Hi, I'd like us to make our own trailer jockey wheel, the kind with an air tyre. Our dealers sell to people with box trailers, boat trailers and small caravans, who lift the coupling off the tow ball by hand and then push the trailer about on grass and gravel. Plan on 50,000 a year. It's a mid-priced product: cost matters, but it mustn't feel flimsy.

It has to carry and lift 150 kg, and take half as much again without yielding. When pushed about it carries up to 90 kg. I want at least 200 mm of lift, with no more than 60 N of hand force at full load, and it must never sink back when you let go. It should swing all the way round and follow the trailer by itself, but on the road it has to stay up and not swing. Wound in, no more than 780 mm from ground to top, and no more than 6 kg, since people take it off and carry it. It lives outdoors in rain and road salt and gets grease once a year at best.

Some things are fixed. The trailer's clamp takes a round 48 mm leg. The tyre is the stock 3.00-4, 260 x 85 mm, with an inner tube and a car valve. It runs at 2.5 bar and needs bead seats 100 mm across with 55 mm between the flanges. The wheel must also sell as a spare, so it needs the usual hub: a 20 mm axle, and 80 to 85 mm long. We're a normal trailer-parts maker, with presses, welding, machining, laser cutting and assembly in house, and regular suppliers for castings, forgings, cold-formed parts, mouldings, rubber, plating, painting and catalogue hardware.

---

**What has to be carried**

150 kg is 1,470 N, and the no-yield case is 2,205 N. The worst position is fully wound out, where the sliding parts overlap least.

**Decisions**

1. **The wheel trails beside the leg.** A wheel under the leg would load it straight, but has no trail, so it wouldn't follow the trailer. It would also hold the leg's lower edge above 260 mm; beside the leg that edge comes down to 149 mm, which leaves more leg to pull up through the clamp for towing. Tyre and leg need 130 + 24 = 154 mm between centres. I take 168 mm, which costs 1,470 N x 0.168 m = 247 N m of bending.

2. **Two round tubes, not keyed, with a screw inside.** The inner tube slides for lifting and turns for steering, so no separate swivel is needed. The outer tube is 48 x 2 mm in S235, the inner 43 x 2.5 mm in S355. At 1.5 times the load, 370 N m gives 116 MPa in the outer (W = 3,190 mm³) and 122 MPa in the inner (W = 3,045 mm³).

3. **135 mm between the guiding points, wound out.** The lead nut's 43.6 mm flange guides the leg's top in the 44 mm bore; the tube's mouth guides it below. Each takes 247 / 0.135 = 1.83 kN sideways. With a friction of 0.17 that adds 0.62 kN, so the screw pushes 2.09 kN. Half the distance would need about 68 N at the hand. Twice the distance would make the jack about 820 mm tall when parked.

4. **A Tr20 x 4 screw on a ball thrust bearing.** The torque is 2.09 kN x 9 mm x tan 14° = 4.7 N m, which is 53 N at a 90 mm crank with the bearing's drag. A 75 mm crank would need about 64 N. An 8 mm lead would halve the 55 turns, but needs about 68 N and runs back at a friction of 0.12. With 4 mm, the lead angle is 4° against a friction angle near 10°. A plain collar in place of the bearing would bring the hand force to about 90 N.

5. **The outer tube's top is a thrust face and a roof.** The outer tube's edge is rolled in over a steel cap and welded. The cap's crown stands 1 mm above the lip, so water runs outward. A 37 mm washer, welded under the crank boss, covers the cap's hole, and grease fills the gap. The inner tube is open below and drains.

6. **Parking without a latch.** A spring latch is one more part to rust. Instead, the outer tube's lower edge has two notches, 16 mm wide and 6 mm deep. The fork arms are wound up into them, and can't swing until the crank has gone back one and a half turns.

7. **Two bent flat arms, 6 x 50 mm, in S355.** Each carries half the load. It acts 77 mm to the side of the line in which the arm leaves the tube, so the root is twisted: 1,103 N x 77 mm = 85 N m, about 153 MPa of shear, or 265 MPa equivalent. That ignores the help from the axle joint. At 5 mm thick the same sum gives about 377 MPa, above the 355 MPa yield. The axle bolt clamps a 20 mm sleeve between the arms and closes the frame.

8. **A rim in two bolted halves.** A 100 mm wired bead won't pass a 128 mm flange, and a one-piece rim would need a deep well. Two 1.8 mm pressings bolt together round the tyre. They meet 8 mm off the middle; a joint in the middle would put the web where the valve hole goes. Air spreads them with 0.25 MPa x π(85² − 50²) = 3.7 kN, or 740 N for each of five M6 bolts. A 2.5 mm flange, welded to the hub tube, backs the webs. The rim's edges roll away from the tyre.

9. **Plastic bushes.** At walking pace ball bearings aren't needed. Each PA6 bush sees 735 N / (20 x 20.5 mm) = 1.8 MPa on average at full load. Hooks hold it in the hub even if its press fit goes loose.

10. **A knob that spins.** It snaps under the crank rod's upset head and doesn't rub the palm. A welded lid closes it.

11. **Zinc, not paint.** Paint would scrape off in the clamp and between the tubes. Welded groups are plated after welding.

**Making 50,000 a year**

- Tubes: sawn from stock. The outer is notched in a mill; the hub is bored and grooved in one chucking.
- Cap, nut, boss: cold-formed in C10C, with shapes that leave the die; the nut's knurled groove and thread and the boss's cross hole are made afterwards.
- Screw: 23MnB4 rod sized to 17.75 mm, which fills the rolled thread; journal turned, pin holes drilled.
- Crank rod: headed, then bent twice at one radius.
- Fork arms: progressive die. The arm is symmetric about its middle height, so one piece serves both sides.
- Rim halves and hub flange: drawn, trimmed and pierced in S235.
- Knob and lid in PP, bushes in PA6: moulded, cored to thin walls, with draft.
- Bought: tyre and air tube, 51101 bearing, spring pins, bolts, nuts, washers.

**Assembly**

1. Weld cap to outer tube, arms to inner tube, rod and washer to boss, hub to its flange. Plate all four.
2. Put the shallow rim half on the hub, then tyre and air tube, then the deep half with the valve led through. Bolt up, press in the bushes, inflate.
3. Run the nut onto the greased screw and drive in the stop pin.
4. Drop the nut into the inner tube and roll the tube's bead into the nut's groove.
5. Add seat washer and greased bearing, then slide the outer tube over.
6. Seat the crank on the journal and drive in its pin.
7. Weld the lid into the knob and snap the knob on.
8. Put the greased sleeve in the wheel, the wheel in the fork, and fit the M12 bolt and lock nut.

**Check against the brief**

- 48 mm clamp, stock tyre, car valve: met, with a 48 mm tube and bead seats 100 mm across, 55 mm between the flanges.
- Hub: met, 81.5 mm over the bushes (80 to 85 asked), for a 20 mm axle. Our fork is 83 mm wide, so other makers' wheels with longer hubs won't fit it.
- Lift: met, 220 mm against 200, with a solid stop at each end.
- Hand force: met by calculation, 53 N against 60, fully wound out and greased. Dry or gritty: a friction of 0.2 already gives about 62 N, which the Tr18 x 4 screw named under mass brings down to about 57 N. Worse friction than that: to be tested; if it occurs, the crank must be longer.
- No sinking back: met by calculation; it holds down to a friction of about 0.07, and greased steel has 0.1 or more.
- Swings all round: met, except in the last 6 mm, where the notches lock it on purpose. Following the trailer: met by calculation; under 90 kg, 48 N sideways at the tyre turns the leg, well below its grip. Staying parked under road vibration: to be tested; if the crank creeps back, it needs a catch.
- No yielding at 1.5 times the load: met in the main sections, missed if read strictly. I estimate slight bedding-in at the outer tube's mouth, at a corner of the fork's weld and in the deep rim half beside a bolt. Before release the outer tube must go to S355, the deep rim half to a stronger drawing steel, and the fork's weld must be longer; all three have to be worked out at 2,205 N. To be tested.
- Height: met, 686 mm parked and 692 mm with the fork free, against 780. The parked tube top is only 534 mm up, which is low for a tall drawbar. Open until the buyer says how high the clamps sit; a longer outer tube would cure it, but adds mass.
- Mass: missed, about 6.18 kg. The 6 mm arms, the inner tube and the backed rim cost it, and the fork's root has little strength to give away. Before release the lift must come down to 206 mm, which saves about 0.09 kg but lowers the tube top by 14 mm, and the screw to Tr18 x 4, which saves as much again but holds only down to a friction of about 0.08. Arms narrowed towards the axle must make up for the longer weld and leave a margin, to be worked out together. The model still lacks all of these changes, and the three named under no yielding.
- Rolling with 90 kg, rain and salt: bush wear and corrosion to be tested. There is no rubber seal, only the roof and grease; if salt gets past, one must go under the top washer.
- Cost: not costed; needed before release.
- Not flimsy: not shown; the leg's 1 mm of play in the tube's mouth has to be judged on a sample.
- Also unsolved: the wheel's 1.5 mm of side play can be mostly used up by tolerances and swelling, so these must be added up and the fork and sleeve widened to suit; and a soft tyre will lie against the rolled rim edge, which must be rolled further if it chafes.

design.py (build123d, millimetres) builds the pieces and their assembly, and ends with product, the parts list, where each made piece names the folder of its shop programs. Its other words: bodies: what moves as one, the first standing still; joins: how the copies of a body hold; joints: a tree, each at 0 in the pose drawn; after: joints that move first; flexible: thin and springy; stops: copies that meet at the end of a range; couples: gears, screws, belts and cables; order: each copy with the way it comes from, and how far; show: about six seconds of the product at work; stands: false if it is held, hung or bolted down; mounted: what a wall, door or bench holds; set: formed after fitting; part_of: the larger machine; carries: the load of its use; yearly: how many are made in a year; spec: the ratings, loads, sizes and flows of such a product.

FILE: design.py
"""Trailer jockey wheel: a screw jack in two telescopic tubes, on a castor fork with an air tyre. 150 kg."""
from math import cos, radians, sin, tan

from build123d import *


# Tyre 3.00-4; the wheel's pieces are built about z, the axle
TYRE_D, TYRE_W = 260, 85
BEAD_D, RIM_W = 100, 55  # the standard seat of a 4 inch tyre, and the width between the flanges
HEEL_R = 2  # the corner between seat and flange
CARCASS_R, TREAD_DEPTH, TREAD_PITCHES = 41, 4, 28
TREAD_T, BEAD_T, AIR_TUBE_T = 7, 6, 1  # four plies, 150 kg at 2.5 bar
CARCASS_T = TREAD_T - TREAD_DEPTH
CROWN_AT = TYRE_D / 2 - TREAD_DEPTH - CARCASS_R  # the centre of the tyre's section
TREAD_ROWS = [  # degrees round the section, stagger in pitches, a block's outline (along, across)
    (0, 0.5, [(12.5, 3), (3, 8), (-3, 8), (-12.5, 3), (-12.5, -3), (-3, -8), (3, -8), (12.5, -3)]),
    (23, 0, [(11, 7), (-11, 7), (-11, -3), (-3, -7), (3, -7), (11, -3)]),
    (47, 0, [(9, 6), (-9, 6), (-9.5, -6), (9.5, -6)]),
    (65, 0, [(8.5, 4.5), (-8.5, 4.5), (-9, -4.5), (9, -4.5)])]
VALVE_D, VALVE_BEND, VALVE_HOLE, VALVE_Z, VALVE_TOP = 8, 6, 9, 3, 30  # standard car valve, on the far side

# Rim and hub
RIM_D, RIM_DEPTH, ROLL_R = 128, 36, 6  # the flange rolls away from the tyre on this radius, and its edge points along the axle
RIM_BEND, WEB_BEND = 1.5, 2.5  # inside radii: of the rim's well, which is restruck, and of the hub flange
RIM_T = 1.8  # the air spreads the halves with 3.7 kN, and the load overhangs the deep one's web
SPLIT = 8  # the halves meet off the middle; the far one is deep and takes the valve
WELL_D, STEP_Z, STEP_SLOPE = 98, 16, 30  # the step lies below the seat, clear of the bead; the bolts keep it shallow
HUB_FLANGE_D, HUB_FLANGE_T = 91, 2.5  # it backs the thin webs
FLARE_D, FLARE_H, FLARE_SLOPE = 56, 8, 70  # and rises round the hub
RIM_BOLTS, BOLT_CIRCLE, RIM_HOLE = 5, 76, 6.6
RIM_M, RIM_BOLT_L, RIM_HEAD_D, RIM_HEAD_H, RIM_KEY = 6, 16, 10.5, 3.3, 4  # ISO 7380
RIM_WASHER_D, RIM_WASHER_HOLE, RIM_WASHER_T = 12, 6.4, 1.6  # ISO 7089
RIM_FLATS, RIM_NUT_H, RIM_NUT_D, RIM_NUT_EDGE = 10, 6, 14.2, 1.1  # DIN 6923
BOLT_SEAT = SPLIT + RIM_T + HUB_FLANGE_T  # the flange's face, from the wheel's middle
HUB_D, HUB_L, HUB_HOLE = 40, 76.5, 40.2
HUB_WALL, HUB_BORE = 3, 35  # the tube is bored through
HUB_GROOVE_D, HUB_GROOVE_W = 37, 5  # one for each bush's hooks
SLEEVE_D, SLEEVE_BORE = 20, 13  # the standard 20 mm hub bore runs on it, greased
BUSH_D, BUSH_BORE = HUB_BORE + 0.1, SLEEVE_D + 0.6  # the bore closes as the bush is pressed in and takes up water
BUSH_L, BUSH_SEAT, BUSH_FLANGE, BUSH_WALL, BUSH_RIBS, SIDE_PLAY = 18, 6, 2.5, 2, 12, 1.5
HOOKS, HOOK_L, HOOK_W, HOOK_T, HOOK_TAPER = 3, 9, 8, 1.6, 3  # they keep a bush in the hub
HOOK_NOSE, HOOK_CATCH, HOOK_PLAY = 3, 0.6, 0.3  # lead-in, depth in the groove, end play
HOOK_R, HOOK_Z = HUB_BORE / 2 - 0.3, -BUSH_L - HOOK_L  # a hook's outer face, and its ledge
HUB_GROOVE_AT = -HOOK_Z - HOOK_PLAY  # from each end

# Fork
AXLE_X, AXLE_Z, AXLE_HOLE = 168, TYRE_D / 2, 13
AXLE_BOLT, AXLE_NUT = (12, 110, 18, 7.5), (12, 18, 10.8, 14.4)  # M12 x 110 and its lock nut
ARM_T, ARM_H = 6, 50
FORK_GAP, BOW_GAP = HUB_L + 2 * BUSH_FLANGE + SIDE_PLAY, 105  # between the arms at the hub, and beside the tyre
ROOT_AT, SPLAY, BOW_R = 60, 37, 70  # degrees round the tube, degrees outward, inside radius
JOG_X, JOG, JOG_R = 114, 25, 14  # the step in toward the hub: place, degrees, inside radius

# Leg
OUTER_D, OUTER_L, LIP_R = 48, 385, 4  # fits the standard 48 mm jockey wheel clamp
INNER_D, FOOT = 43, 3  # the tube ends below the arms, as a land for their welds
OUTER_WALL, LIP_D, INNER_WALL, INNER_L = 2, 37, 2.5, 400
OUTER_BORE, INNER_BORE = OUTER_D - 2 * OUTER_WALL, INNER_D - 2 * INNER_WALL  # the tubes have no weld bead inside
STROKE = 220
NOTCH_X, NOTCH_W, NOTCH_H = 10, 16, 6  # two parking notches on one chord, each for an arm and its welds
CAP_D, CAP_T, CAP_HOLE = OUTER_BORE - 0.3, 4, 13  # the journal has more play here than the nut has in the tube
CROWN_D, CROWN_H = 30, OUTER_WALL + 1  # the cap's middle stands above the lip
WASHER_D, WASHER_T, WASHER_HOLE = 37, 3, 13  # ISO 7093 M12

# Drive: 55 turns a stroke; at a lead angle of 4 degrees, a friction of 0.15 holds the load twice over.
# The thread and the tubes' sliding faces are greased; the thrust bearing and the gap over the cap are packed with it
THREAD_D, PITCH, THREAD_L = 20, 4, 260  # Tr20 x 4 to ISO 2904, right-handed
BLANK_D, RUN_OUT = 17.75, 8  # the rod that fills this thread when it is rolled
BEARING_BORE, BEARING_D, BEARING_H, BALL_D, BALLS = 12, 26, 9, 4.762, 11  # thrust ball bearing 51101
SEAT_D, SEAT_T = 24, 2.5  # the washer under it, ISO 7089 M12
JOURNAL_D = BEARING_BORE - 0.02  # zinc brings it to size
NUT_D, NUT_L = INNER_BORE - 0.5, 25  # it drops into the inner tube
GUIDE_D, NUT_FLANGE = OUTER_BORE - 0.4, 4  # the nut's flange guides the leg's top in the outer tube
GROOVE_AT, GROOVE_W, GROOVE_D = 14, 6, 36  # under the inner tube's end
STOP_PIN_D, STOP_PIN_L = 6, 30

# Crank: 53 N at the knob lift 150 kg
BOSS_D, BOSS_L, BOSS_CONE = 18, 25, 2.5
BOSS_BORE, JOURNAL_IN, ROD_IN, END_PLAY = 12.1, 14, 8, 1
CRANK_PIN_D, CRANK_PIN_L, CRANK_PIN_AT = 4, 18, 6
ROD_D, ROD_BEND, CRANK_R, CRANK_SLOPE = 12, 16, 90, 15
ROD_RISE, ROD_H = 44, 127  # to the first bend, and over all
ROD_HEAD_D, ROD_HEAD_H = 13.5, 3  # the knob snaps over it
KNOB_D, KNOB_FLATS, KNOB_H, KNOB_ROUND = 50, 45, 51, 11
NECK_D, NECK_H = 24.5, 27
KNOB_WALL, RIB_T, RIBS, RIB_H = 3, 2, 6, 32
KNOB_PLAY, KNOB_LIFT = 0.2, 0.7  # across the rod and along it
FINGERS, FINGER_D, FINGER_Z = 3, 16.5, 28  # they stand on the ribs and catch 0.65 under the rod's head
LID_D, LID_SEAT, LID_PLUG_D, LID_PLUG_L = 23, 1.5, 20, 4  # the lid closes the crown that the fingers are moulded through
KNOB_ROOF = KNOB_H - KNOB_WALL
FINGER_TOP = KNOB_ROOF - ROD_HEAD_H - KNOB_LIFT
DRAFT, CORE_DRAFT = 1, 0.6

WOUND_OUT, PARK_TURN, WHEEL_TURN, CRANK_TURN, KNOB_TURN, NUT_TURN = 17, 115, 31, -15, 1, 30
TRAVEL = [-WOUND_OUT - NOTCH_H, STROKE - WOUND_OUT - NOTCH_H]

# Heights, as it stands
INNER_Z = AXLE_Z - ARM_H / 2 - FOOT
OUTER_Z = AXLE_Z + ARM_H / 2 + WOUND_OUT
TOP_Z = OUTER_Z + OUTER_L
CAP_Z = TOP_Z - OUTER_WALL - CAP_T
NUT_Z = INNER_Z + INNER_L + NUT_FLANGE - NUT_L
SEAT_Z = CAP_Z - BEARING_H - SEAT_T
SHOULDER = THREAD_L + RUN_OUT
SCREW_Z = SEAT_Z - SHOULDER
STOP_PIN_Z = NUT_Z - TRAVEL[1] - STOP_PIN_D / 2
WASHER_Z = CAP_Z + CAP_T + CROWN_H + END_PLAY
BOSS_Z = WASHER_Z + WASHER_T
JOURNAL_L = BOSS_Z + JOURNAL_IN - SEAT_Z
CRANK_PIN_Z = BOSS_Z + CRANK_PIN_AT
ROD_Z = BOSS_Z + BOSS_L - ROD_IN
KNOB_Z = ROD_Z + ROD_H - KNOB_ROOF + KNOB_LIFT / 2  # in the middle of its end play

# Middle line of the rim's sheet (radius, height): well, step, bead seat, flange, rolled edge; and its bends, from the web on
WELL_R, SEAT_R, EDGE_R, FLANGE_Z = (WELL_D - RIM_T) / 2, (BEAD_D - RIM_T) / 2, (RIM_D - RIM_T) / 2, (RIM_W + RIM_T) / 2
RIM_LINE = [(WELL_R, STEP_Z - (SEAT_R - WELL_R) / tan(radians(STEP_SLOPE))), (SEAT_R, STEP_Z), (SEAT_R, FLANGE_Z),
            (EDGE_R, FLANGE_Z), (EDGE_R, RIM_DEPTH)]
RIM_RADII = 3 * [RIM_BEND + RIM_T / 2] + [HEEL_R + RIM_T / 2, ROLL_R - RIM_T / 2]

# Middle line of a fork arm from above; the inner corner of its end touches the tube.
# A 5 mm fillet lies inside, and a full bead fills the vee outside; the beads aren't drawn
HUB_Y, BOW_Y = (FORK_GAP + ARM_T) / 2, (BOW_GAP + ARM_T) / 2
ROOT_X = INNER_D / 2 * cos(radians(ROOT_AT)) - ARM_T / 2 * sin(radians(SPLAY))
ROOT_Y = INNER_D / 2 * sin(radians(ROOT_AT)) + ARM_T / 2 * cos(radians(SPLAY))
ARM_LINE = [(ROOT_X, -ROOT_Y), (ROOT_X + (BOW_Y - ROOT_Y) / tan(radians(SPLAY)), -BOW_Y), (JOG_X, -BOW_Y),
            (JOG_X + (BOW_Y - HUB_Y) / tan(radians(JOG)), -HUB_Y), (AXLE_X + ARM_H / 2, -HUB_Y)]

# Middle line of the crank rod (x, z)
ROD_LINE = [(0, 0), (0, ROD_RISE), (CRANK_R, ROD_RISE + CRANK_R * tan(radians(CRANK_SLOPE))), (CRANK_R, ROD_H)]

UP = (Align.CENTER, Align.CENTER, Align.MIN)
DOWN = (Align.CENTER, Align.CENTER, Align.MAX)


def ring(outside, bore, length):
    with BuildPart() as part:
        with BuildSketch():
            Circle(outside / 2)
            Circle(bore / 2, mode=Mode.SUBTRACT)
        extrude(amount=length)
    return part.part


def band(line, radius, thickness):
    """A bent sheet seen from its edge."""
    with BuildSketch() as section:
        with BuildLine():
            FilletPolyline(*line, radius=radius)
        trace(line_width=thickness)
    return section.sketch


def notches():
    with BuildPart() as part:
        with Locations((NOTCH_X, 0, 0)):
            Box(NOTCH_W, OUTER_D, NOTCH_H, align=UP)
    return part.part


def make_outer_tube():
    """Its top edge is rolled in over the cap. For towing, the fork is wound up into the notches in its lower edge."""
    with BuildPart() as part:
        Cylinder(OUTER_D / 2, OUTER_L, align=UP)
        fillet(part.edges().sort_by(Axis.Z)[-1], LIP_R)
        Cylinder(OUTER_BORE / 2, OUTER_L - OUTER_WALL, align=UP, mode=Mode.SUBTRACT)
        fillet(part.edges(Select.LAST).filter_by(GeomType.CIRCLE).sort_by(Axis.Z)[-1], LIP_R - OUTER_WALL)
        Hole(LIP_D / 2)
        add(notches(), mode=Mode.SUBTRACT)
    return part.part


def make_top_cap():
    """The weld fills the groove between lip and crown, so rain runs off outward. The crown bears the top washer."""
    with BuildPart() as part:
        Cylinder(CAP_D / 2, CAP_T, align=UP)
        fillet(part.edges().sort_by(Axis.Z)[-1], LIP_R - OUTER_WALL)
        Cylinder(CROWN_D / 2, CAP_T + CROWN_H, align=UP)
        Hole(CAP_HOLE / 2)
    return part.part


def make_inner_tube():
    """A bead is rolled into the lead nut's groove."""
    with BuildPart() as part:
        add(ring(INNER_D, INNER_BORE, INNER_L))
        for r, mode in ((INNER_BORE / 2, Mode.ADD), (INNER_D / 2, Mode.SUBTRACT)):
            with BuildSketch(Plane.XZ):
                with Locations((r, INNER_L - GROOVE_AT)):
                    Trapezoid(GROOVE_W, (INNER_BORE - GROOVE_D) / 2, 45, rotation=90, align=(Align.CENTER, Align.MIN))
            revolve(axis=Axis.Z, mode=mode)
    return part.part


def make_lead_nut():
    """The flange bears on the inner tube's end; the tube's bead sinks into the knurl in its groove, and centres and locks it."""
    with BuildPart() as part:
        Cylinder(NUT_D / 2, NUT_L, align=UP)
        chamfer(part.edges().sort_by(Axis.Z)[0], 1)
        with Locations((0, 0, NUT_L)):
            Cylinder(GUIDE_D / 2, NUT_FLANGE, align=DOWN)
        fillet(part.edges().sort_by(Axis.Z)[-1], 1)
        with Locations((0, 0, NUT_L - NUT_FLANGE - GROOVE_AT - GROOVE_W / 2)):
            add(ring(NUT_D, GROOVE_D, GROOVE_W), mode=Mode.SUBTRACT)
        Hole(THREAD_D / 2)
    return part.part


def make_lead_screw():
    with BuildPart() as part:
        Cylinder(THREAD_D / 2, THREAD_L, align=UP)
        Cylinder(BLANK_D / 2, SHOULDER, align=UP)
        Cylinder(JOURNAL_D / 2, SHOULDER + JOURNAL_L, align=UP)
        chamfer(part.edges().sort_by(Axis.Z)[-1], 0.5)
        for d, z in ((STOP_PIN_D, STOP_PIN_Z), (CRANK_PIN_D, CRANK_PIN_Z)):
            with Locations(Location((0, 0, z - SCREW_Z), (90, 0, 0))):
                Hole(d / 2)
    return part.part


def make_crank_boss():
    """Its web seats on the journal's end, which brings the pin holes to one height, and carries the rod."""
    with BuildPart() as part:
        Cylinder(BOSS_D / 2, BOSS_L, align=UP)
        chamfer(part.edges().sort_by(Axis.Z)[-1], BOSS_CONE)
        Cylinder(BOSS_BORE / 2, JOURNAL_IN, align=UP, mode=Mode.SUBTRACT)
        with Locations((0, 0, BOSS_L)):
            Hole(BOSS_BORE / 2, ROD_IN)
        with Locations(Location((0, 0, CRANK_PIN_AT), (90, 0, 0))):
            Hole(CRANK_PIN_D / 2)
    return part.part


def make_crank_rod():
    with BuildPart() as part:
        with BuildLine(Plane.XZ):
            FilletPolyline(*ROD_LINE, radius=ROD_BEND)
        with BuildSketch():
            Circle(ROD_D / 2)
        sweep()
        with Locations((CRANK_R, 0, ROD_H)):
            Cylinder(ROD_HEAD_D / 2, ROD_HEAD_H, align=DOWN)
    return part.part


def knob_head(inset=0):
    """The six-sided head with its rounded crown, or the room inside it."""
    height = KNOB_H - NECK_H - inset
    with BuildPart() as head:
        with BuildSketch(Plane.XY.offset(NECK_H)):
            Circle(KNOB_D / 2 - inset)
        extrude(amount=height, taper=DRAFT)
        fillet(head.edges().sort_by(Axis.Z)[-1], KNOB_ROUND - inset)
        with BuildSketch(Plane.XY.offset(NECK_H)):
            RegularPolygon(KNOB_FLATS / 2 - inset, 6, major_radius=False)
        extrude(amount=height, taper=DRAFT, mode=Mode.INTERSECT)
    return head.part


def drafted(diameter, height, draft):
    """A round that widens upward by the draft."""
    with BuildPart() as part:
        Cone(diameter / 2, diameter / 2 + height * tan(radians(draft)), height, align=UP)
    return part.part


def knob_opening():
    """The lid's seat, and the room round the fingers."""
    with BuildPart() as room:
        with Locations((0, 0, RIB_H)):
            add(drafted(LID_PLUG_D - 0.6, KNOB_H - RIB_H, CORE_DRAFT))
        with Locations((0, 0, KNOB_H)):
            Cylinder(LID_D / 2, LID_SEAT, align=DOWN)
    return room.part


def knob_bore():
    """Wide enough for the rod's head between the ribs; in the fingers it narrows to the rod, as a lead-in."""
    with BuildPart() as bore:
        with BuildSketch(Plane.XZ):
            Polygon((0, 0), (ROD_HEAD_D / 2 + FINGER_Z * tan(radians(CORE_DRAFT)), 0), (ROD_HEAD_D / 2, FINGER_Z),
                    ((ROD_D + KNOB_PLAY) / 2, FINGER_TOP), (0, FINGER_TOP), align=None)
        revolve(axis=Axis.Z)
    return bore.part


def knob_fingers():
    with BuildPart() as fingers:
        with BuildSketch(Plane.XY.offset(FINGER_Z)):
            Circle(FINGER_D / 2)
            Circle(ROD_D / 4, mode=Mode.SUBTRACT)
            with PolarLocations(FINGER_D / 2, FINGERS, 180 / RIBS):
                Rectangle(FINGER_D, RIB_T, mode=Mode.SUBTRACT)
        extrude(amount=FINGER_TOP - FINGER_Z, taper=CORE_DRAFT)
    return fingers.part


def make_knob():
    """It is pushed on the rod and spins there. Ribs steady its neck; its fingers snap in under the rod's head."""
    with BuildPart() as part:
        add(knob_head())
        add(knob_head(KNOB_WALL), mode=Mode.SUBTRACT)
        add(drafted(NECK_D, KNOB_ROOF, DRAFT))
        add(drafted(NECK_D - 2 * RIB_T, RIB_H, -CORE_DRAFT), mode=Mode.SUBTRACT)
        with BuildSketch(Plane.XY.offset(RIB_H)):
            with PolarLocations(ROD_D / 2 - 1, RIBS):
                Rectangle((NECK_D - ROD_D) / 2, RIB_T, align=(Align.MIN, Align.CENTER))
        extrude(amount=-RIB_H, taper=CORE_DRAFT)
        add(knob_opening(), mode=Mode.SUBTRACT)
        add(knob_fingers())
        add(knob_bore(), mode=Mode.SUBTRACT)
    return part.part


def make_knob_lid():
    """Flush with the crown. Its plug is a shear joint, which melts as it is driven in. The rod's head turns in its socket."""
    with BuildPart() as part:
        Cylinder(LID_D / 2 - 0.05, LID_SEAT, align=DOWN)
        with Locations((0, 0, -LID_SEAT)):
            Cone(LID_PLUG_D / 2 - LID_PLUG_L * tan(radians(DRAFT)), LID_PLUG_D / 2, LID_PLUG_L, align=DOWN)
        with Locations((0, 0, -KNOB_WALL)):
            Cylinder((ROD_HEAD_D + KNOB_PLAY) / 2, ROD_HEAD_H, align=DOWN, mode=Mode.SUBTRACT)
    return part.part


def make_fork_arm():
    """Symmetric about its middle height, so one piece serves both sides."""
    with BuildPart() as part:
        extrude(band(ARM_LINE, [r + ARM_T / 2 for r in (BOW_R, JOG_R, JOG_R)], ARM_T), ARM_H / 2, both=True)
        with BuildSketch(Plane.XZ):
            with Locations((AXLE_X / 2, 0)):
                Rectangle(AXLE_X, ARM_H)
            with Locations((AXLE_X, 0)):
                Circle(ARM_H / 2)
                Circle(AXLE_HOLE / 2, mode=Mode.SUBTRACT)
        extrude(amount=BOW_GAP, mode=Mode.INTERSECT)
    return part.part


def make_axle_sleeve():
    return ring(SLEEVE_D, SLEEVE_BORE, FORK_GAP)


def bush_strips(*outline):
    """An outline (radius, height) at each hook, as wide as the hook's taper allows."""
    height = BUSH_FLANGE - HOOK_Z + HOOK_NOSE
    with BuildPart() as strip:
        with BuildSketch(Plane.XZ):
            Polygon(*outline, align=None)
        revolve(axis=Axis.Z)
        with BuildSketch(Plane.YZ):
            with Locations((0, HOOK_Z - HOOK_NOSE)):
                Trapezoid(HOOK_W, height, 90 + HOOK_TAPER, align=(Align.CENTER, Align.MIN))
        extrude(amount=HUB_D, mode=Mode.INTERSECT)
    return [strip.part.rotate(Axis.Z, 360 * n / HOOKS) for n in range(HOOKS)]


def bush_channels():
    """The hooks' ledges are moulded through them."""
    root = HOOK_R - (BUSH_FLANGE - HOOK_Z) * tan(radians(CORE_DRAFT))
    return bush_strips((root, BUSH_FLANGE), (HOOK_R, HOOK_Z), (HUB_D / 2 + 1, HOOK_Z), (HUB_D / 2 + 3, BUSH_FLANGE))


def make_wheel_bush():
    """Cored from the inner side. It is pressed in to its flange, which runs against the fork arm; its hooks snap into the hub's groove."""
    length, back, tip = BUSH_L + BUSH_FLANGE, HOOK_R - HOOK_T, HOOK_Z - HOOK_NOSE
    with BuildPart() as part:
        Cylinder(BUSH_D / 2, BUSH_SEAT, align=DOWN)
        with Locations((0, 0, -BUSH_SEAT)):
            Cone(BUSH_D / 2 - (BUSH_L - BUSH_SEAT) * tan(radians(DRAFT)), BUSH_D / 2, BUSH_L - BUSH_SEAT, align=DOWN)
        chamfer(part.edges().filter_by(GeomType.CIRCLE).sort_by(Axis.Z)[0], 0.5)
        Cylinder(HUB_D / 2, BUSH_FLANGE, align=UP)
        with Locations(Location((0, 0, BUSH_FLANGE), (180, 0, 0))):
            add(drafted(BUSH_BORE, length, CORE_DRAFT), mode=Mode.SUBTRACT)
        with BuildSketch(Plane.XY.offset(-BUSH_L)):
            Circle(BUSH_D / 2 - BUSH_WALL)
            Circle(BUSH_BORE / 2 + BUSH_WALL, mode=Mode.SUBTRACT)
            with PolarLocations(BUSH_D / 4, BUSH_RIBS):
                Rectangle(BUSH_D / 2, 0.75 * BUSH_WALL, mode=Mode.SUBTRACT)
        extrude(amount=BUSH_L, taper=CORE_DRAFT, mode=Mode.SUBTRACT)
        add(bush_strips((back, 1 - BUSH_L), (back + 0.3, tip), (HOOK_R - 0.3, tip), (HUB_BORE / 2 + HOOK_CATCH, HOOK_Z), (HOOK_R, HOOK_Z),
                        (HOOK_R, 1 - BUSH_L)))
        add(bush_channels(), mode=Mode.SUBTRACT)
    return part.part


def make_hub():
    with BuildPart() as part:
        add(ring(HUB_D, HUB_BORE, HUB_L))
        with Locations((0, 0, HUB_GROOVE_AT), (0, 0, HUB_L - HUB_GROOVE_AT - HUB_GROOVE_W)):
            Cylinder(HUB_GROOVE_D / 2, HUB_GROOVE_W, align=UP, mode=Mode.SUBTRACT)
    return part.part


def wheel_pressing(section):
    """Round, with the holes for hub and bolts."""
    with BuildPart() as part:
        with BuildSketch(Plane.XZ):
            add(section)
        revolve(axis=Axis.Z)
        Hole(HUB_HOLE / 2)
        with PolarLocations(BOLT_CIRCLE / 2, RIM_BOLTS):
            Hole(RIM_HOLE / 2)
    return part.part


def flange_section(diameter=HUB_FLANGE_D):
    low, high = HUB_FLANGE_T / 2, HUB_FLANGE_T / 2 + FLARE_H
    line = [(0, high), (FLARE_D / 2 - FLARE_H / tan(radians(FLARE_SLOPE)), high), (FLARE_D / 2, low), (diameter / 2, low)]
    return band(line, WEB_BEND + low, HUB_FLANGE_T)


def make_hub_flange():
    return wheel_pressing(flange_section())

def rim_section(web, line=RIM_LINE, radii=RIM_RADII):
    """Of a half whose web lies at that height."""
    return band([(0, web + RIM_T / 2), (WELL_R, web + RIM_T / 2), *line], radii, RIM_T)


def make_hub_rim():
    """The shallow half, under the hub's flange."""
    return wheel_pressing(rim_section(SPLIT))


def make_valve_rim():
    """The deep half, with the valve's hole between two bolts."""
    with BuildPart() as part:
        add(wheel_pressing(rim_section(-SPLIT)))
        with BuildSketch(Plane.YZ.offset(-BOLT_CIRCLE / 2)):
            with Locations((0, VALVE_Z)):
                Circle(VALVE_HOLE / 2)
        extrude(amount=-BEAD_D / 2, mode=Mode.SUBTRACT)
    return part.part


def air_space(inset=0):
    """The section of the room inside the tyre."""
    toe, inside = (RIM_D / 2, RIM_W / 2 - BEAD_T), CARCASS_R - CARCASS_T
    with BuildSketch() as section:
        with BuildLine():
            Polyline((BEAD_D / 2, 0), (BEAD_D / 2, toe[1]), toe)
            TangentArc(toe, (CROWN_AT, inside), tangent=(-1, 0), tangent_from_first=False)
            mirror(about=Plane.XZ)
            CenterArc((CROWN_AT, 0), inside, -90, 180)
        make_face()
        if inset:
            offset(amount=-inset)
    return section.sketch


def tread_pitch():
    """One block of each row; the middle row is staggered."""
    with BuildPart() as blocks:
        for lean, stagger, outline in TREAD_ROWS:
            for side in (1, -1) if lean else (1,):
                place = Rot(0, 0, stagger * 360 / TREAD_PITCHES) * Pos(CROWN_AT) * Rot(0, -side * lean, 0)
                with BuildSketch(Plane(place * Plane.YZ.location).offset(CARCASS_R - 2)):
                    Polygon(*[(u, side * v) for u, v in outline[::side]], align=None)
                extrude(amount=2 * TREAD_DEPTH, taper=8)
        Torus(CROWN_AT, CARCASS_R + TREAD_DEPTH, rotation=(0, 0, 180), mode=Mode.INTERSECT)
    return blocks.part


def make_tyre():
    """Its plain wired beads sit on the rim's seats, and the air presses them against the flanges."""
    heel, blocks = (RIM_D / 2 - 0.5, RIM_W / 2), tread_pitch()
    with BuildPart() as part:
        with BuildSketch(Plane.XZ):
            with BuildLine():
                FilletPolyline((BEAD_D / 2, 0), (BEAD_D / 2, RIM_W / 2), heel, radius=HEEL_R)
                wall = TangentArc(heel, (CROWN_AT, CARCASS_R), tangent=(-1, 0), tangent_from_first=False)
                mirror(about=Plane.XZ)
                crown = CenterArc((CROWN_AT, 0), CARCASS_R, -90, 180)
            make_face()
            with Locations(*[edge @ at for edge, at in ((wall, 0.55), (wall.mirror(Plane.XZ), 0.55), (crown, 0.065), (crown, 0.935))]):
                Circle(1)  # the fitting line above the rim, and the line under the shoulder blocks
            add(air_space(), mode=Mode.SUBTRACT)
        revolve(axis=Axis.Z)
        add([blocks.rotate(Axis.Z, 360 * n / TREAD_PITCHES, transform=True) for n in range(TREAD_PITCHES)])
    return part.part


def make_air_tube():
    with BuildPart() as part:
        with BuildSketch(Plane.XZ):
            add(air_space(0.1))
            add(air_space(0.1 + AIR_TUBE_T), mode=Mode.SUBTRACT)
        revolve(axis=Axis.Z)
        with BuildLine(Plane.XZ):
            FilletPolyline((-BEAD_D / 2 - AIR_TUBE_T, VALVE_Z), (-BOLT_CIRCLE / 2, VALVE_Z), (-BOLT_CIRCLE / 2, VALVE_TOP), radius=VALVE_BEND)
        with BuildSketch(Plane.YZ.offset(-BEAD_D / 2 - AIR_TUBE_T)):
            with Locations((0, VALVE_Z)):
                Circle(VALVE_D / 2)
        sweep()
    return part.part


def bearing_washer(bore, outside):
    with BuildPart() as part:
        add(ring(outside, bore, (BEARING_H - 0.55 * BALL_D) / 2))
        fillet(part.edges().filter_by(GeomType.CIRCLE).group_by(Axis.Z)[0], 0.3)
        with Locations((0, 0, BEARING_H / 2 + 0.02 * BALL_D - 0.02)):
            Torus((BEARING_BORE + BEARING_D) / 4, 0.52 * BALL_D, mode=Mode.SUBTRACT)
    return part.part


def make_housing_washer():
    return bearing_washer(BEARING_BORE + 1, BEARING_D)


def make_shaft_washer():
    return Location((0, 0, BEARING_H), (180, 0, 0)) * bearing_washer(BEARING_BORE, BEARING_D - 0.2)


def make_ball_cage():
    track = (BEARING_BORE + BEARING_D) / 4
    with BuildPart() as part:
        Cylinder(track + 0.58 * BALL_D, 0.35 * BALL_D)
        Hole(track - 0.58 * BALL_D)
        with PolarLocations(track, BALLS):
            Sphere(BALL_D / 2)
    return Pos(0, 0, BEARING_H / 2) * part.part


def make_bearing_seat():
    return ring(SEAT_D, WASHER_HOLE, SEAT_T)


def make_top_washer():
    """Welded all round under the crank boss, it roofs the cap's hole against rain."""
    return ring(WASHER_D, WASHER_HOLE, WASHER_T)


def make_spring_pin(d, length, taper):
    with BuildPart() as part:
        Cylinder(d / 2, length, align=DOWN)
        chamfer(part.edges().filter_by(GeomType.CIRCLE), taper, 0.1 * d)
        Hole(0.3 * d)
        with Locations((0, -d / 2)):
            Box(0.12 * d, d, length, align=DOWN, mode=Mode.SUBTRACT)
    return part.part


def hexagon(flats, height):
    with BuildPart() as part:
        Cylinder(flats / 2 / cos(radians(30)), height, align=UP)
        chamfer(part.edges().filter_by(GeomType.CIRCLE), 0.07 * flats)
        with BuildSketch():
            RegularPolygon(flats / 2, 6, major_radius=False)
        extrude(amount=height, mode=Mode.INTERSECT)
    return part.part


def make_bolt(d, length, flats, head):
    with BuildPart() as part:
        Cylinder(d / 2, length, align=DOWN)
        chamfer(part.edges().sort_by(Axis.Z)[0], 0.6)
        add(hexagon(flats, head))
    return part.part


def make_rim_bolt():
    """Button head with a hexagon socket."""
    with BuildPart() as part:
        with BuildSketch(Plane.XZ):
            with BuildLine():
                Polyline((RIM_KEY * 0.6, RIM_HEAD_H), (0, RIM_HEAD_H), (0, 0), (RIM_HEAD_D / 2, 0), (RIM_HEAD_D / 2, 0.5))
                RadiusArc((RIM_KEY * 0.6, RIM_HEAD_H), (RIM_HEAD_D / 2, 0.5), RIM_M)
            make_face()
        revolve(axis=Axis.Z)
        Cylinder(RIM_M / 2, RIM_BOLT_L, align=DOWN)
        chamfer(part.edges().sort_by(Axis.Z)[0], 0.6)
        with BuildSketch(Plane.XY.offset(RIM_HEAD_H)):
            RegularPolygon(RIM_KEY / 2, 6, major_radius=False)
        extrude(amount=-2, mode=Mode.SUBTRACT)
    return part.part


def make_rim_washer():
    return ring(RIM_WASHER_D, RIM_WASHER_HOLE, RIM_WASHER_T)


def make_rim_nut():
    """Teeth under its flange lock it; they aren't drawn"""
    with BuildPart() as part:
        add(hexagon(RIM_FLATS, RIM_NUT_H))
        Cylinder(RIM_NUT_D / 2, RIM_NUT_EDGE, align=UP)
        with Locations((0, 0, RIM_NUT_EDGE)):
            Cone(RIM_NUT_D / 2, RIM_FLATS / 2, 0.9, align=UP)
        Hole(RIM_M / 2)
    return part.part


def make_lock_nut(d, flats, steel, height):
    with BuildPart() as part:
        Cylinder(0.47 * flats, height, align=UP)
        fillet(part.edges().sort_by(Axis.Z)[-1], 0.07 * flats)
        add(hexagon(flats, steel))
        Hole(d / 2)
    return part.part


if __name__ == "__main__":
    axle = Location((AXLE_X, 0, AXLE_Z), (90, 0, 0))  # its z points to the near side
    bearing = Location((0, 0, CAP_Z), (180, 0, 0))
    near = axle * Rot(0, 0, WHEEL_TURN)
    far = near * Rot(180, 0, 0)
    bolts = PolarLocations(BOLT_CIRCLE / 2, RIM_BOLTS).locations
    crank = Rot(0, 0, CRANK_TURN)
    arm, bush = make_fork_arm(), make_wheel_bush()
    rim_washer, rim_bolt, rim_nut = make_rim_washer(), make_rim_bolt(), make_rim_nut()
    assembly = Compound(children=[
        Location((0, 0, OUTER_Z), (0, 0, PARK_TURN)) * make_outer_tube(),  # Outer tube-1
        Location((0, 0, CAP_Z)) * make_top_cap(),  # Top cap-1
        bearing * make_housing_washer(),  # Thrust bearing housing washer-1
        bearing * make_ball_cage(),  # Thrust bearing balls-1
        bearing * make_shaft_washer(),  # Thrust bearing shaft washer-1
        Location((0, 0, SEAT_Z)) * make_bearing_seat(),  # Bearing seat-1
        crank * Location((0, 0, SCREW_Z)) * make_lead_screw(),  # Lead screw-1
        crank * Location((0, -STOP_PIN_L / 2, STOP_PIN_Z), (90, 0, 0)) * make_spring_pin(STOP_PIN_D, STOP_PIN_L, 1.3),  # Stop pin-1
        Location((0, 0, WASHER_Z)) * make_top_washer(),  # Top washer-1
        crank * Location((0, 0, BOSS_Z)) * make_crank_boss(),  # Crank boss-1
        crank * Location((0, -CRANK_PIN_L / 2, CRANK_PIN_Z), (90, 0, 90)) * make_spring_pin(CRANK_PIN_D, CRANK_PIN_L, 0.75),  # Crank pin-1
        crank * Location((0, 0, ROD_Z)) * make_crank_rod(),  # Crank rod-1
        crank * Location((CRANK_R, 0, KNOB_Z), (0, 0, KNOB_TURN)) * make_knob(),  # Knob-1
        crank * Location((CRANK_R, 0, KNOB_Z + KNOB_H)) * make_knob_lid(),  # Knob lid-1
        Location((0, 0, NUT_Z)) * make_lead_nut(),  # Lead nut-1
        Location((0, 0, INNER_Z)) * make_inner_tube(),  # Inner tube-1
        Location((0, 0, AXLE_Z)) * arm,  # Fork arm-1
        Location((0, 0, AXLE_Z), (180, 0, 0)) * arm,  # Fork arm-2
        axle * Pos(0, 0, -FORK_GAP / 2) * make_axle_sleeve(),  # Axle sleeve-1
        axle * Rot(180, 0, 0) * Pos(0, 0, FORK_GAP / 2 + ARM_T) * make_bolt(*AXLE_BOLT),  # Axle bolt-1
        axle * Location((0, 0, FORK_GAP / 2 + ARM_T), (0, 0, NUT_TURN)) * make_lock_nut(*AXLE_NUT),  # Axle nut-1
        near * Pos(0, 0, -HUB_L / 2) * make_hub(),  # Hub-1
        *[side * Pos(0, 0, HUB_L / 2) * bush for side in (near, far)],  # Wheel bush
        near * Pos(0, 0, SPLIT + RIM_T) * make_hub_flange(),  # Hub flange-1
        near * make_hub_rim(),  # Hub rim-1
        far * make_valve_rim(),  # Valve rim-1
        *[near * place * Pos(0, 0, BOLT_SEAT) * rim_washer for place in bolts],  # Rim washer
        *[near * place * Pos(0, 0, BOLT_SEAT + RIM_WASHER_T) * rim_bolt for place in bolts],  # Rim bolt
        *[far * place * Pos(0, 0, RIM_T - SPLIT) * rim_nut for place in bolts],  # Rim nut
        axle * make_tyre(),  # Tyre-1
        far * make_air_tube(),  # Air tube-1
    ])

BEARING = "thrust ball bearing 51101, 12 x 26 x 9"
TYRE = f"pneumatic tyre 3.00-4 with inner tube, {TYRE_D} x {TYRE_W}, 150 kg"
RIM_WASHER_COPIES = [f"Rim washer-{n + 1}" for n in range(RIM_BOLTS)]
RIM_BOLT_COPIES = [f"Rim bolt-{n + 1}" for n in range(RIM_BOLTS)]
RIM_NUT_COPIES = [f"Rim nut-{n + 1}" for n in range(RIM_BOLTS)]
TURN = PITCH / 360  # mm of lift a degree of the crank
PARKED = {"leg.turn": -PARK_TURN}  # the arms stand under their notches; elsewhere they meet the tube's edge first
CRANK_X, CRANK_Y = cos(radians(CRANK_TURN)), sin(radians(CRANK_TURN))
LOAD = 1470  # 150 kg

product = {
    "name": "Trailer jockey wheel",
    "yearly": 50000,
    "part_of": "trailer",
    "stands": False,
    "mounted": ["Outer tube-1"],  # in the trailer's clamp
    "pieces": {
        "Outer tube": {"folder": "outer_tube", "material": "mild steel S235", "finish": "zinc steel", "set": True},
        "Top cap": {"folder": "top_cap", "material": "cold-heading steel C10C", "finish": "zinc steel"},
        "Inner tube": {"folder": "inner_tube", "material": "structural steel S355", "finish": "zinc steel", "set": True},
        "Lead screw": {"folder": "lead_screw", "material": "bolt steel 23MnB4", "finish": "zinc steel",
                       "threads": [{"male": True, "d": THREAD_D, "pitch": PITCH, "from": [0, 0, 0], "to": [0, 0, THREAD_L]}]},
        "Lead nut": {"folder": "lead_nut", "material": "cold-heading steel C10C", "finish": "zinc steel",
                     "threads": [{"male": False, "d": THREAD_D, "pitch": PITCH, "from": [0, 0, 0], "to": [0, 0, NUT_L]}]},
        "Crank boss": {"folder": "crank_boss", "material": "cold-heading steel C10C", "finish": "zinc steel"},
        "Crank rod": {"folder": "crank_rod", "material": "cold-heading steel C10C", "finish": "zinc steel"},
        "Knob": {"folder": "knob", "material": "PP", "finish": "black plastic"},
        "Knob lid": {"folder": "knob_lid", "material": "PP", "finish": "black plastic"},
        "Fork arm": {"folder": "fork_arm", "material": "structural steel S355", "finish": "zinc steel"},
        "Axle sleeve": {"folder": "axle_sleeve", "material": "structural steel S355", "finish": "zinc steel"},
        "Hub": {"folder": "hub", "material": "mild steel S235", "finish": "zinc steel"},
        "Hub flange": {"folder": "hub_flange", "material": "mild steel S235", "finish": "zinc steel"},
        "Wheel bush": {"folder": "wheel_bush", "material": "PA6", "finish": "light grey plastic"},
        "Hub rim": {"folder": "hub_rim", "material": "mild steel S235", "finish": "zinc steel"},
        "Valve rim": {"folder": "valve_rim", "material": "mild steel S235", "finish": "zinc steel"},
        "Tyre": {"bought": TYRE, "material": "rubber", "finish": "black rubber", "grams": 900},
        "Air tube": {"bought": TYRE, "material": "butyl rubber", "finish": "black rubber", "grams": 180, "flexible": True},
        "Thrust bearing housing washer": {"bought": BEARING, "material": "bearing steel 100Cr6", "finish": "ground steel", "grams": 8.1},
        "Thrust bearing balls": {"bought": BEARING, "material": "bearing steel 100Cr6 balls in a pressed steel cage", "finish": "bright steel", "grams": 5.5},
        "Thrust bearing shaft washer": {"bought": BEARING, "material": "bearing steel 100Cr6", "finish": "ground steel", "grams": 8.4},
        "Bearing seat": {"bought": "ISO7089 M12", "finish": "zinc steel"},
        # Bought bare, and plated with the crank
        "Top washer": {"bought": "large washer ISO7093 M12, 37 x 3, plain steel", "material": "mild steel S235", "finish": "zinc steel"},
        "Crank pin": {"bought": "slotted spring pin ISO 8752 4 x 18, heavy duty, 11.24 kN", "material": "spring steel", "finish": "zinc flake"},
        "Stop pin": {"bought": "slotted spring pin ISO 8752 6 x 30, heavy duty, 26.04 kN", "material": "spring steel", "finish": "oiled spring steel"},
        "Axle bolt": {"bought": "ISO4017 M12x110", "finish": "black zinc"},
        "Axle nut": {"bought": "ISO7040 M12", "finish": "zinc steel"},
        "Rim bolt": {"bought": "ISO7380 M6x16", "finish": "zinc steel"},
        "Rim washer": {"bought": "ISO7089 M6", "finish": "zinc steel"},
        "Rim nut": {"bought": "serrated flange nut M6, class 8, zinc plated, DIN 6923", "material": "steel, class 8", "finish": "zinc steel",
                    "threads": [{"male": False, "d": RIM_M, "pitch": 1, "from": [0, 0, 0], "to": [0, 0, RIM_NUT_H]}]},
    },
    "bodies": {
        "housing": ["Outer tube-1", "Top cap-1", "Thrust bearing housing washer-1"],
        "balls": ["Thrust bearing balls-1"],
        "screw": ["Lead screw-1", "Bearing seat-1", "Thrust bearing shaft washer-1", "Stop pin-1", "Top washer-1", "Crank boss-1",
                  "Crank pin-1", "Crank rod-1"],
        "knob": ["Knob-1", "Knob lid-1"],
        "leg": ["Inner tube-1", "Lead nut-1", "Fork arm-1", "Fork arm-2", "Axle sleeve-1", "Axle bolt-1", "Axle nut-1"],
        "wheel": ["Hub-1", "Hub flange-1", "Wheel bush-1", "Wheel bush-2", "Hub rim-1", "Valve rim-1", "Tyre-1", "Air tube-1",
                  *RIM_WASHER_COPIES, *RIM_BOLT_COPIES, *RIM_NUT_COPIES],
    },
    "joins": [  # the welds are MIG, unless named
        ["Top cap-1", "Outer tube-1", "weld"],
        ["Crank rod-1", "Crank boss-1", "weld"],
        ["Top washer-1", "Crank boss-1", "weld"],  # a resistance weld, all round
        ["Fork arm-1", "Inner tube-1", "weld"],
        ["Fork arm-2", "Inner tube-1", "weld"],
        ["Hub-1", "Hub flange-1", "weld"],
        ["Lead nut-1", "Inner tube-1", "crimp"],
        ["Thrust bearing shaft washer-1", "Lead screw-1", "press"],  # a j6 push fit; the load keeps it on its seat
        ["Stop pin-1", "Lead screw-1", "press"],
        ["Crank pin-1", "Lead screw-1", "press"],
        ["Crank pin-1", "Crank boss-1", "press"],
        ["Wheel bush-1", "Hub-1", "press"],
        ["Wheel bush-2", "Hub-1", "press"],
        ["Wheel bush-1", "Hub-1", "snap"],
        ["Wheel bush-2", "Hub-1", "snap"],
        ["Knob lid-1", "Knob-1", "weld"],  # ultrasonic
        ["Knob-1", "Crank rod-1", "snap"],
    ],
    "joints": [
        {"name": "crank", "type": "hinge", "on": "housing", "moves": "screw", "at": [0, 0, TOP_Z], "axis": [0, 0, 1],
         "range": [mm / TURN for mm in TRAVEL], "after": PARKED},
        {"name": "balls", "type": "hinge", "on": "housing", "moves": "balls", "at": [0, 0, CAP_Z], "axis": [0, 0, 1]},
        {"name": "knob", "type": "hinge", "on": "screw", "moves": "knob", "at": [CRANK_R * CRANK_X, CRANK_R * CRANK_Y, KNOB_Z], "axis": [0, 0, 1]},
        {"name": "leg", "type": "turn-slide", "on": "housing", "moves": "leg", "at": [0, 0, OUTER_Z], "axis": [0, 0, -1],
         "range": {"slide": TRAVEL}, "after": PARKED},
        {"name": "wheel", "type": "hinge", "on": "leg", "moves": "wheel", "at": [AXLE_X, 0, AXLE_Z], "axis": [0, 1, 0]},
    ],
    "couples": [{"follows": "leg.slide", "drive": "crank", "ratio": TURN, "between": ["Lead nut-1", "Lead screw-1"]}],
    "stops": [{"joint": "leg.slide", "at": TRAVEL[0], "between": ["Fork arm-1", "Outer tube-1"]},
              {"joint": "leg.slide", "at": TRAVEL[1], "between": ["Lead nut-1", "Stop pin-1"]}],
    # The four weldments (hub and its flange, housing, crank, inner tube and arms) are plated before anything else goes on
    "order": [
        {"group": "wheel", "steps": [
            {"put": ["Hub flange-1"]},
            {"put": ["Hub-1"], "from": [0, -1, 0], "travel": 90},
            {"put": ["Hub rim-1"], "from": [0, 1, 0], "travel": 90},
            {"put": ["Tyre-1", "Air tube-1"], "from": [0, 1, 0], "travel": 100},
            {"put": ["Valve rim-1"], "from": [0, 1, 0], "travel": 60},  # tilted, to thread the bent valve through its hole
            {"put": RIM_WASHER_COPIES, "from": [0, -1, 0], "travel": 60},
            {"put": RIM_BOLT_COPIES, "from": [0, -1, 0], "travel": 60},
            {"put": RIM_NUT_COPIES, "from": [0, 1, 0], "travel": 60},
            {"put": ["Wheel bush-1"], "from": [0, -1, 0], "travel": 60},
            {"put": ["Wheel bush-2"], "from": [0, 1, 0], "travel": 60},
            {"put": ["Axle sleeve-1"], "from": [0, 1, 0], "travel": 100}]},
        {"group": "housing", "steps": [
            {"put": ["Top cap-1"]},
            {"put": ["Outer tube-1"], "from": [0, 0, -1], "travel": 20}]},  # the lip is rolled over the cap, then welded
        {"group": "crank", "steps": [
            {"put": ["Top washer-1"]},
            {"put": ["Crank boss-1"], "from": [0, 0, 1], "travel": 10},
            {"put": ["Crank rod-1"], "from": [0, 0, 1], "travel": 20}]},
        {"group": "knob", "steps": [
            {"put": ["Knob-1"]},
            {"put": ["Knob lid-1"], "from": [0, 0, 1], "travel": 10}]},
        {"group": "screw", "steps": [
            {"put": ["Lead screw-1"]},
            {"put": ["Lead nut-1"], "from": [0, 0, -1], "travel": THREAD_L},
            {"put": ["Stop pin-1"], "from": [CRANK_Y, -CRANK_X, 0], "travel": 30}]},
        {"put": ["Inner tube-1"]},
        {"put": ["Fork arm-1"], "from": [0, -1, 0], "travel": 30},
        {"put": ["Fork arm-2"], "from": [0, 1, 0], "travel": 30},
        {"put": ["@screw"], "from": [0, 0, 1], "travel": THREAD_L},
        {"put": ["Bearing seat-1"], "from": [0, 0, 1], "travel": 40},
        {"put": ["Thrust bearing shaft washer-1", "Thrust bearing balls-1", "Thrust bearing housing washer-1"], "from": [0, 0, 1], "travel": 40},
        {"put": ["@housing"], "from": [0, 0, 1], "travel": OUTER_L + 30},
        {"put": ["@crank"], "from": [0, 0, 1], "travel": 30},
        {"put": ["Crank pin-1"], "from": [CRANK_Y, -CRANK_X, 0], "travel": 30},
        {"put": ["@knob"], "from": [0, 0, 1], "travel": 50},
        {"put": ["@wheel"], "from": [1, 0, 0], "travel": 170},
        {"put": ["Axle bolt-1"], "from": [0, 1, 0], "travel": 120},
        {"put": ["Axle nut-1"], "from": [0, -1, 0], "travel": 20},
    ],
    "show": [
        {"move": {"crank": 30 * 360, "knob": -30 * 360}, "seconds": 2.4, "steady": True},
        {"move": {**PARKED, "wheel": 360}, "seconds": 1.2},
        {"move": {"crank": TRAVEL[0] / TURN, "knob": -TRAVEL[0] / TURN}, "seconds": 2.6, "steady": True},
    ],
    "carries": [{"on": ["Tyre-1"], "newtons": LOAD, "way": [0, 0, 1], "at": [AXLE_X, 0, 0]}],  # the ground meets it under the axle
    "spec": {
        "work": [{"drive": "crank", "by": "hand", "out": "leg.slide", "travel": STROKE, "newtons": LOAD}],
        "loads": [{"on": "Tyre-1", "newtons": LOAD, "way": [0, 0, 1], "at": [AXLE_X, 0, 0]}],
    },
}
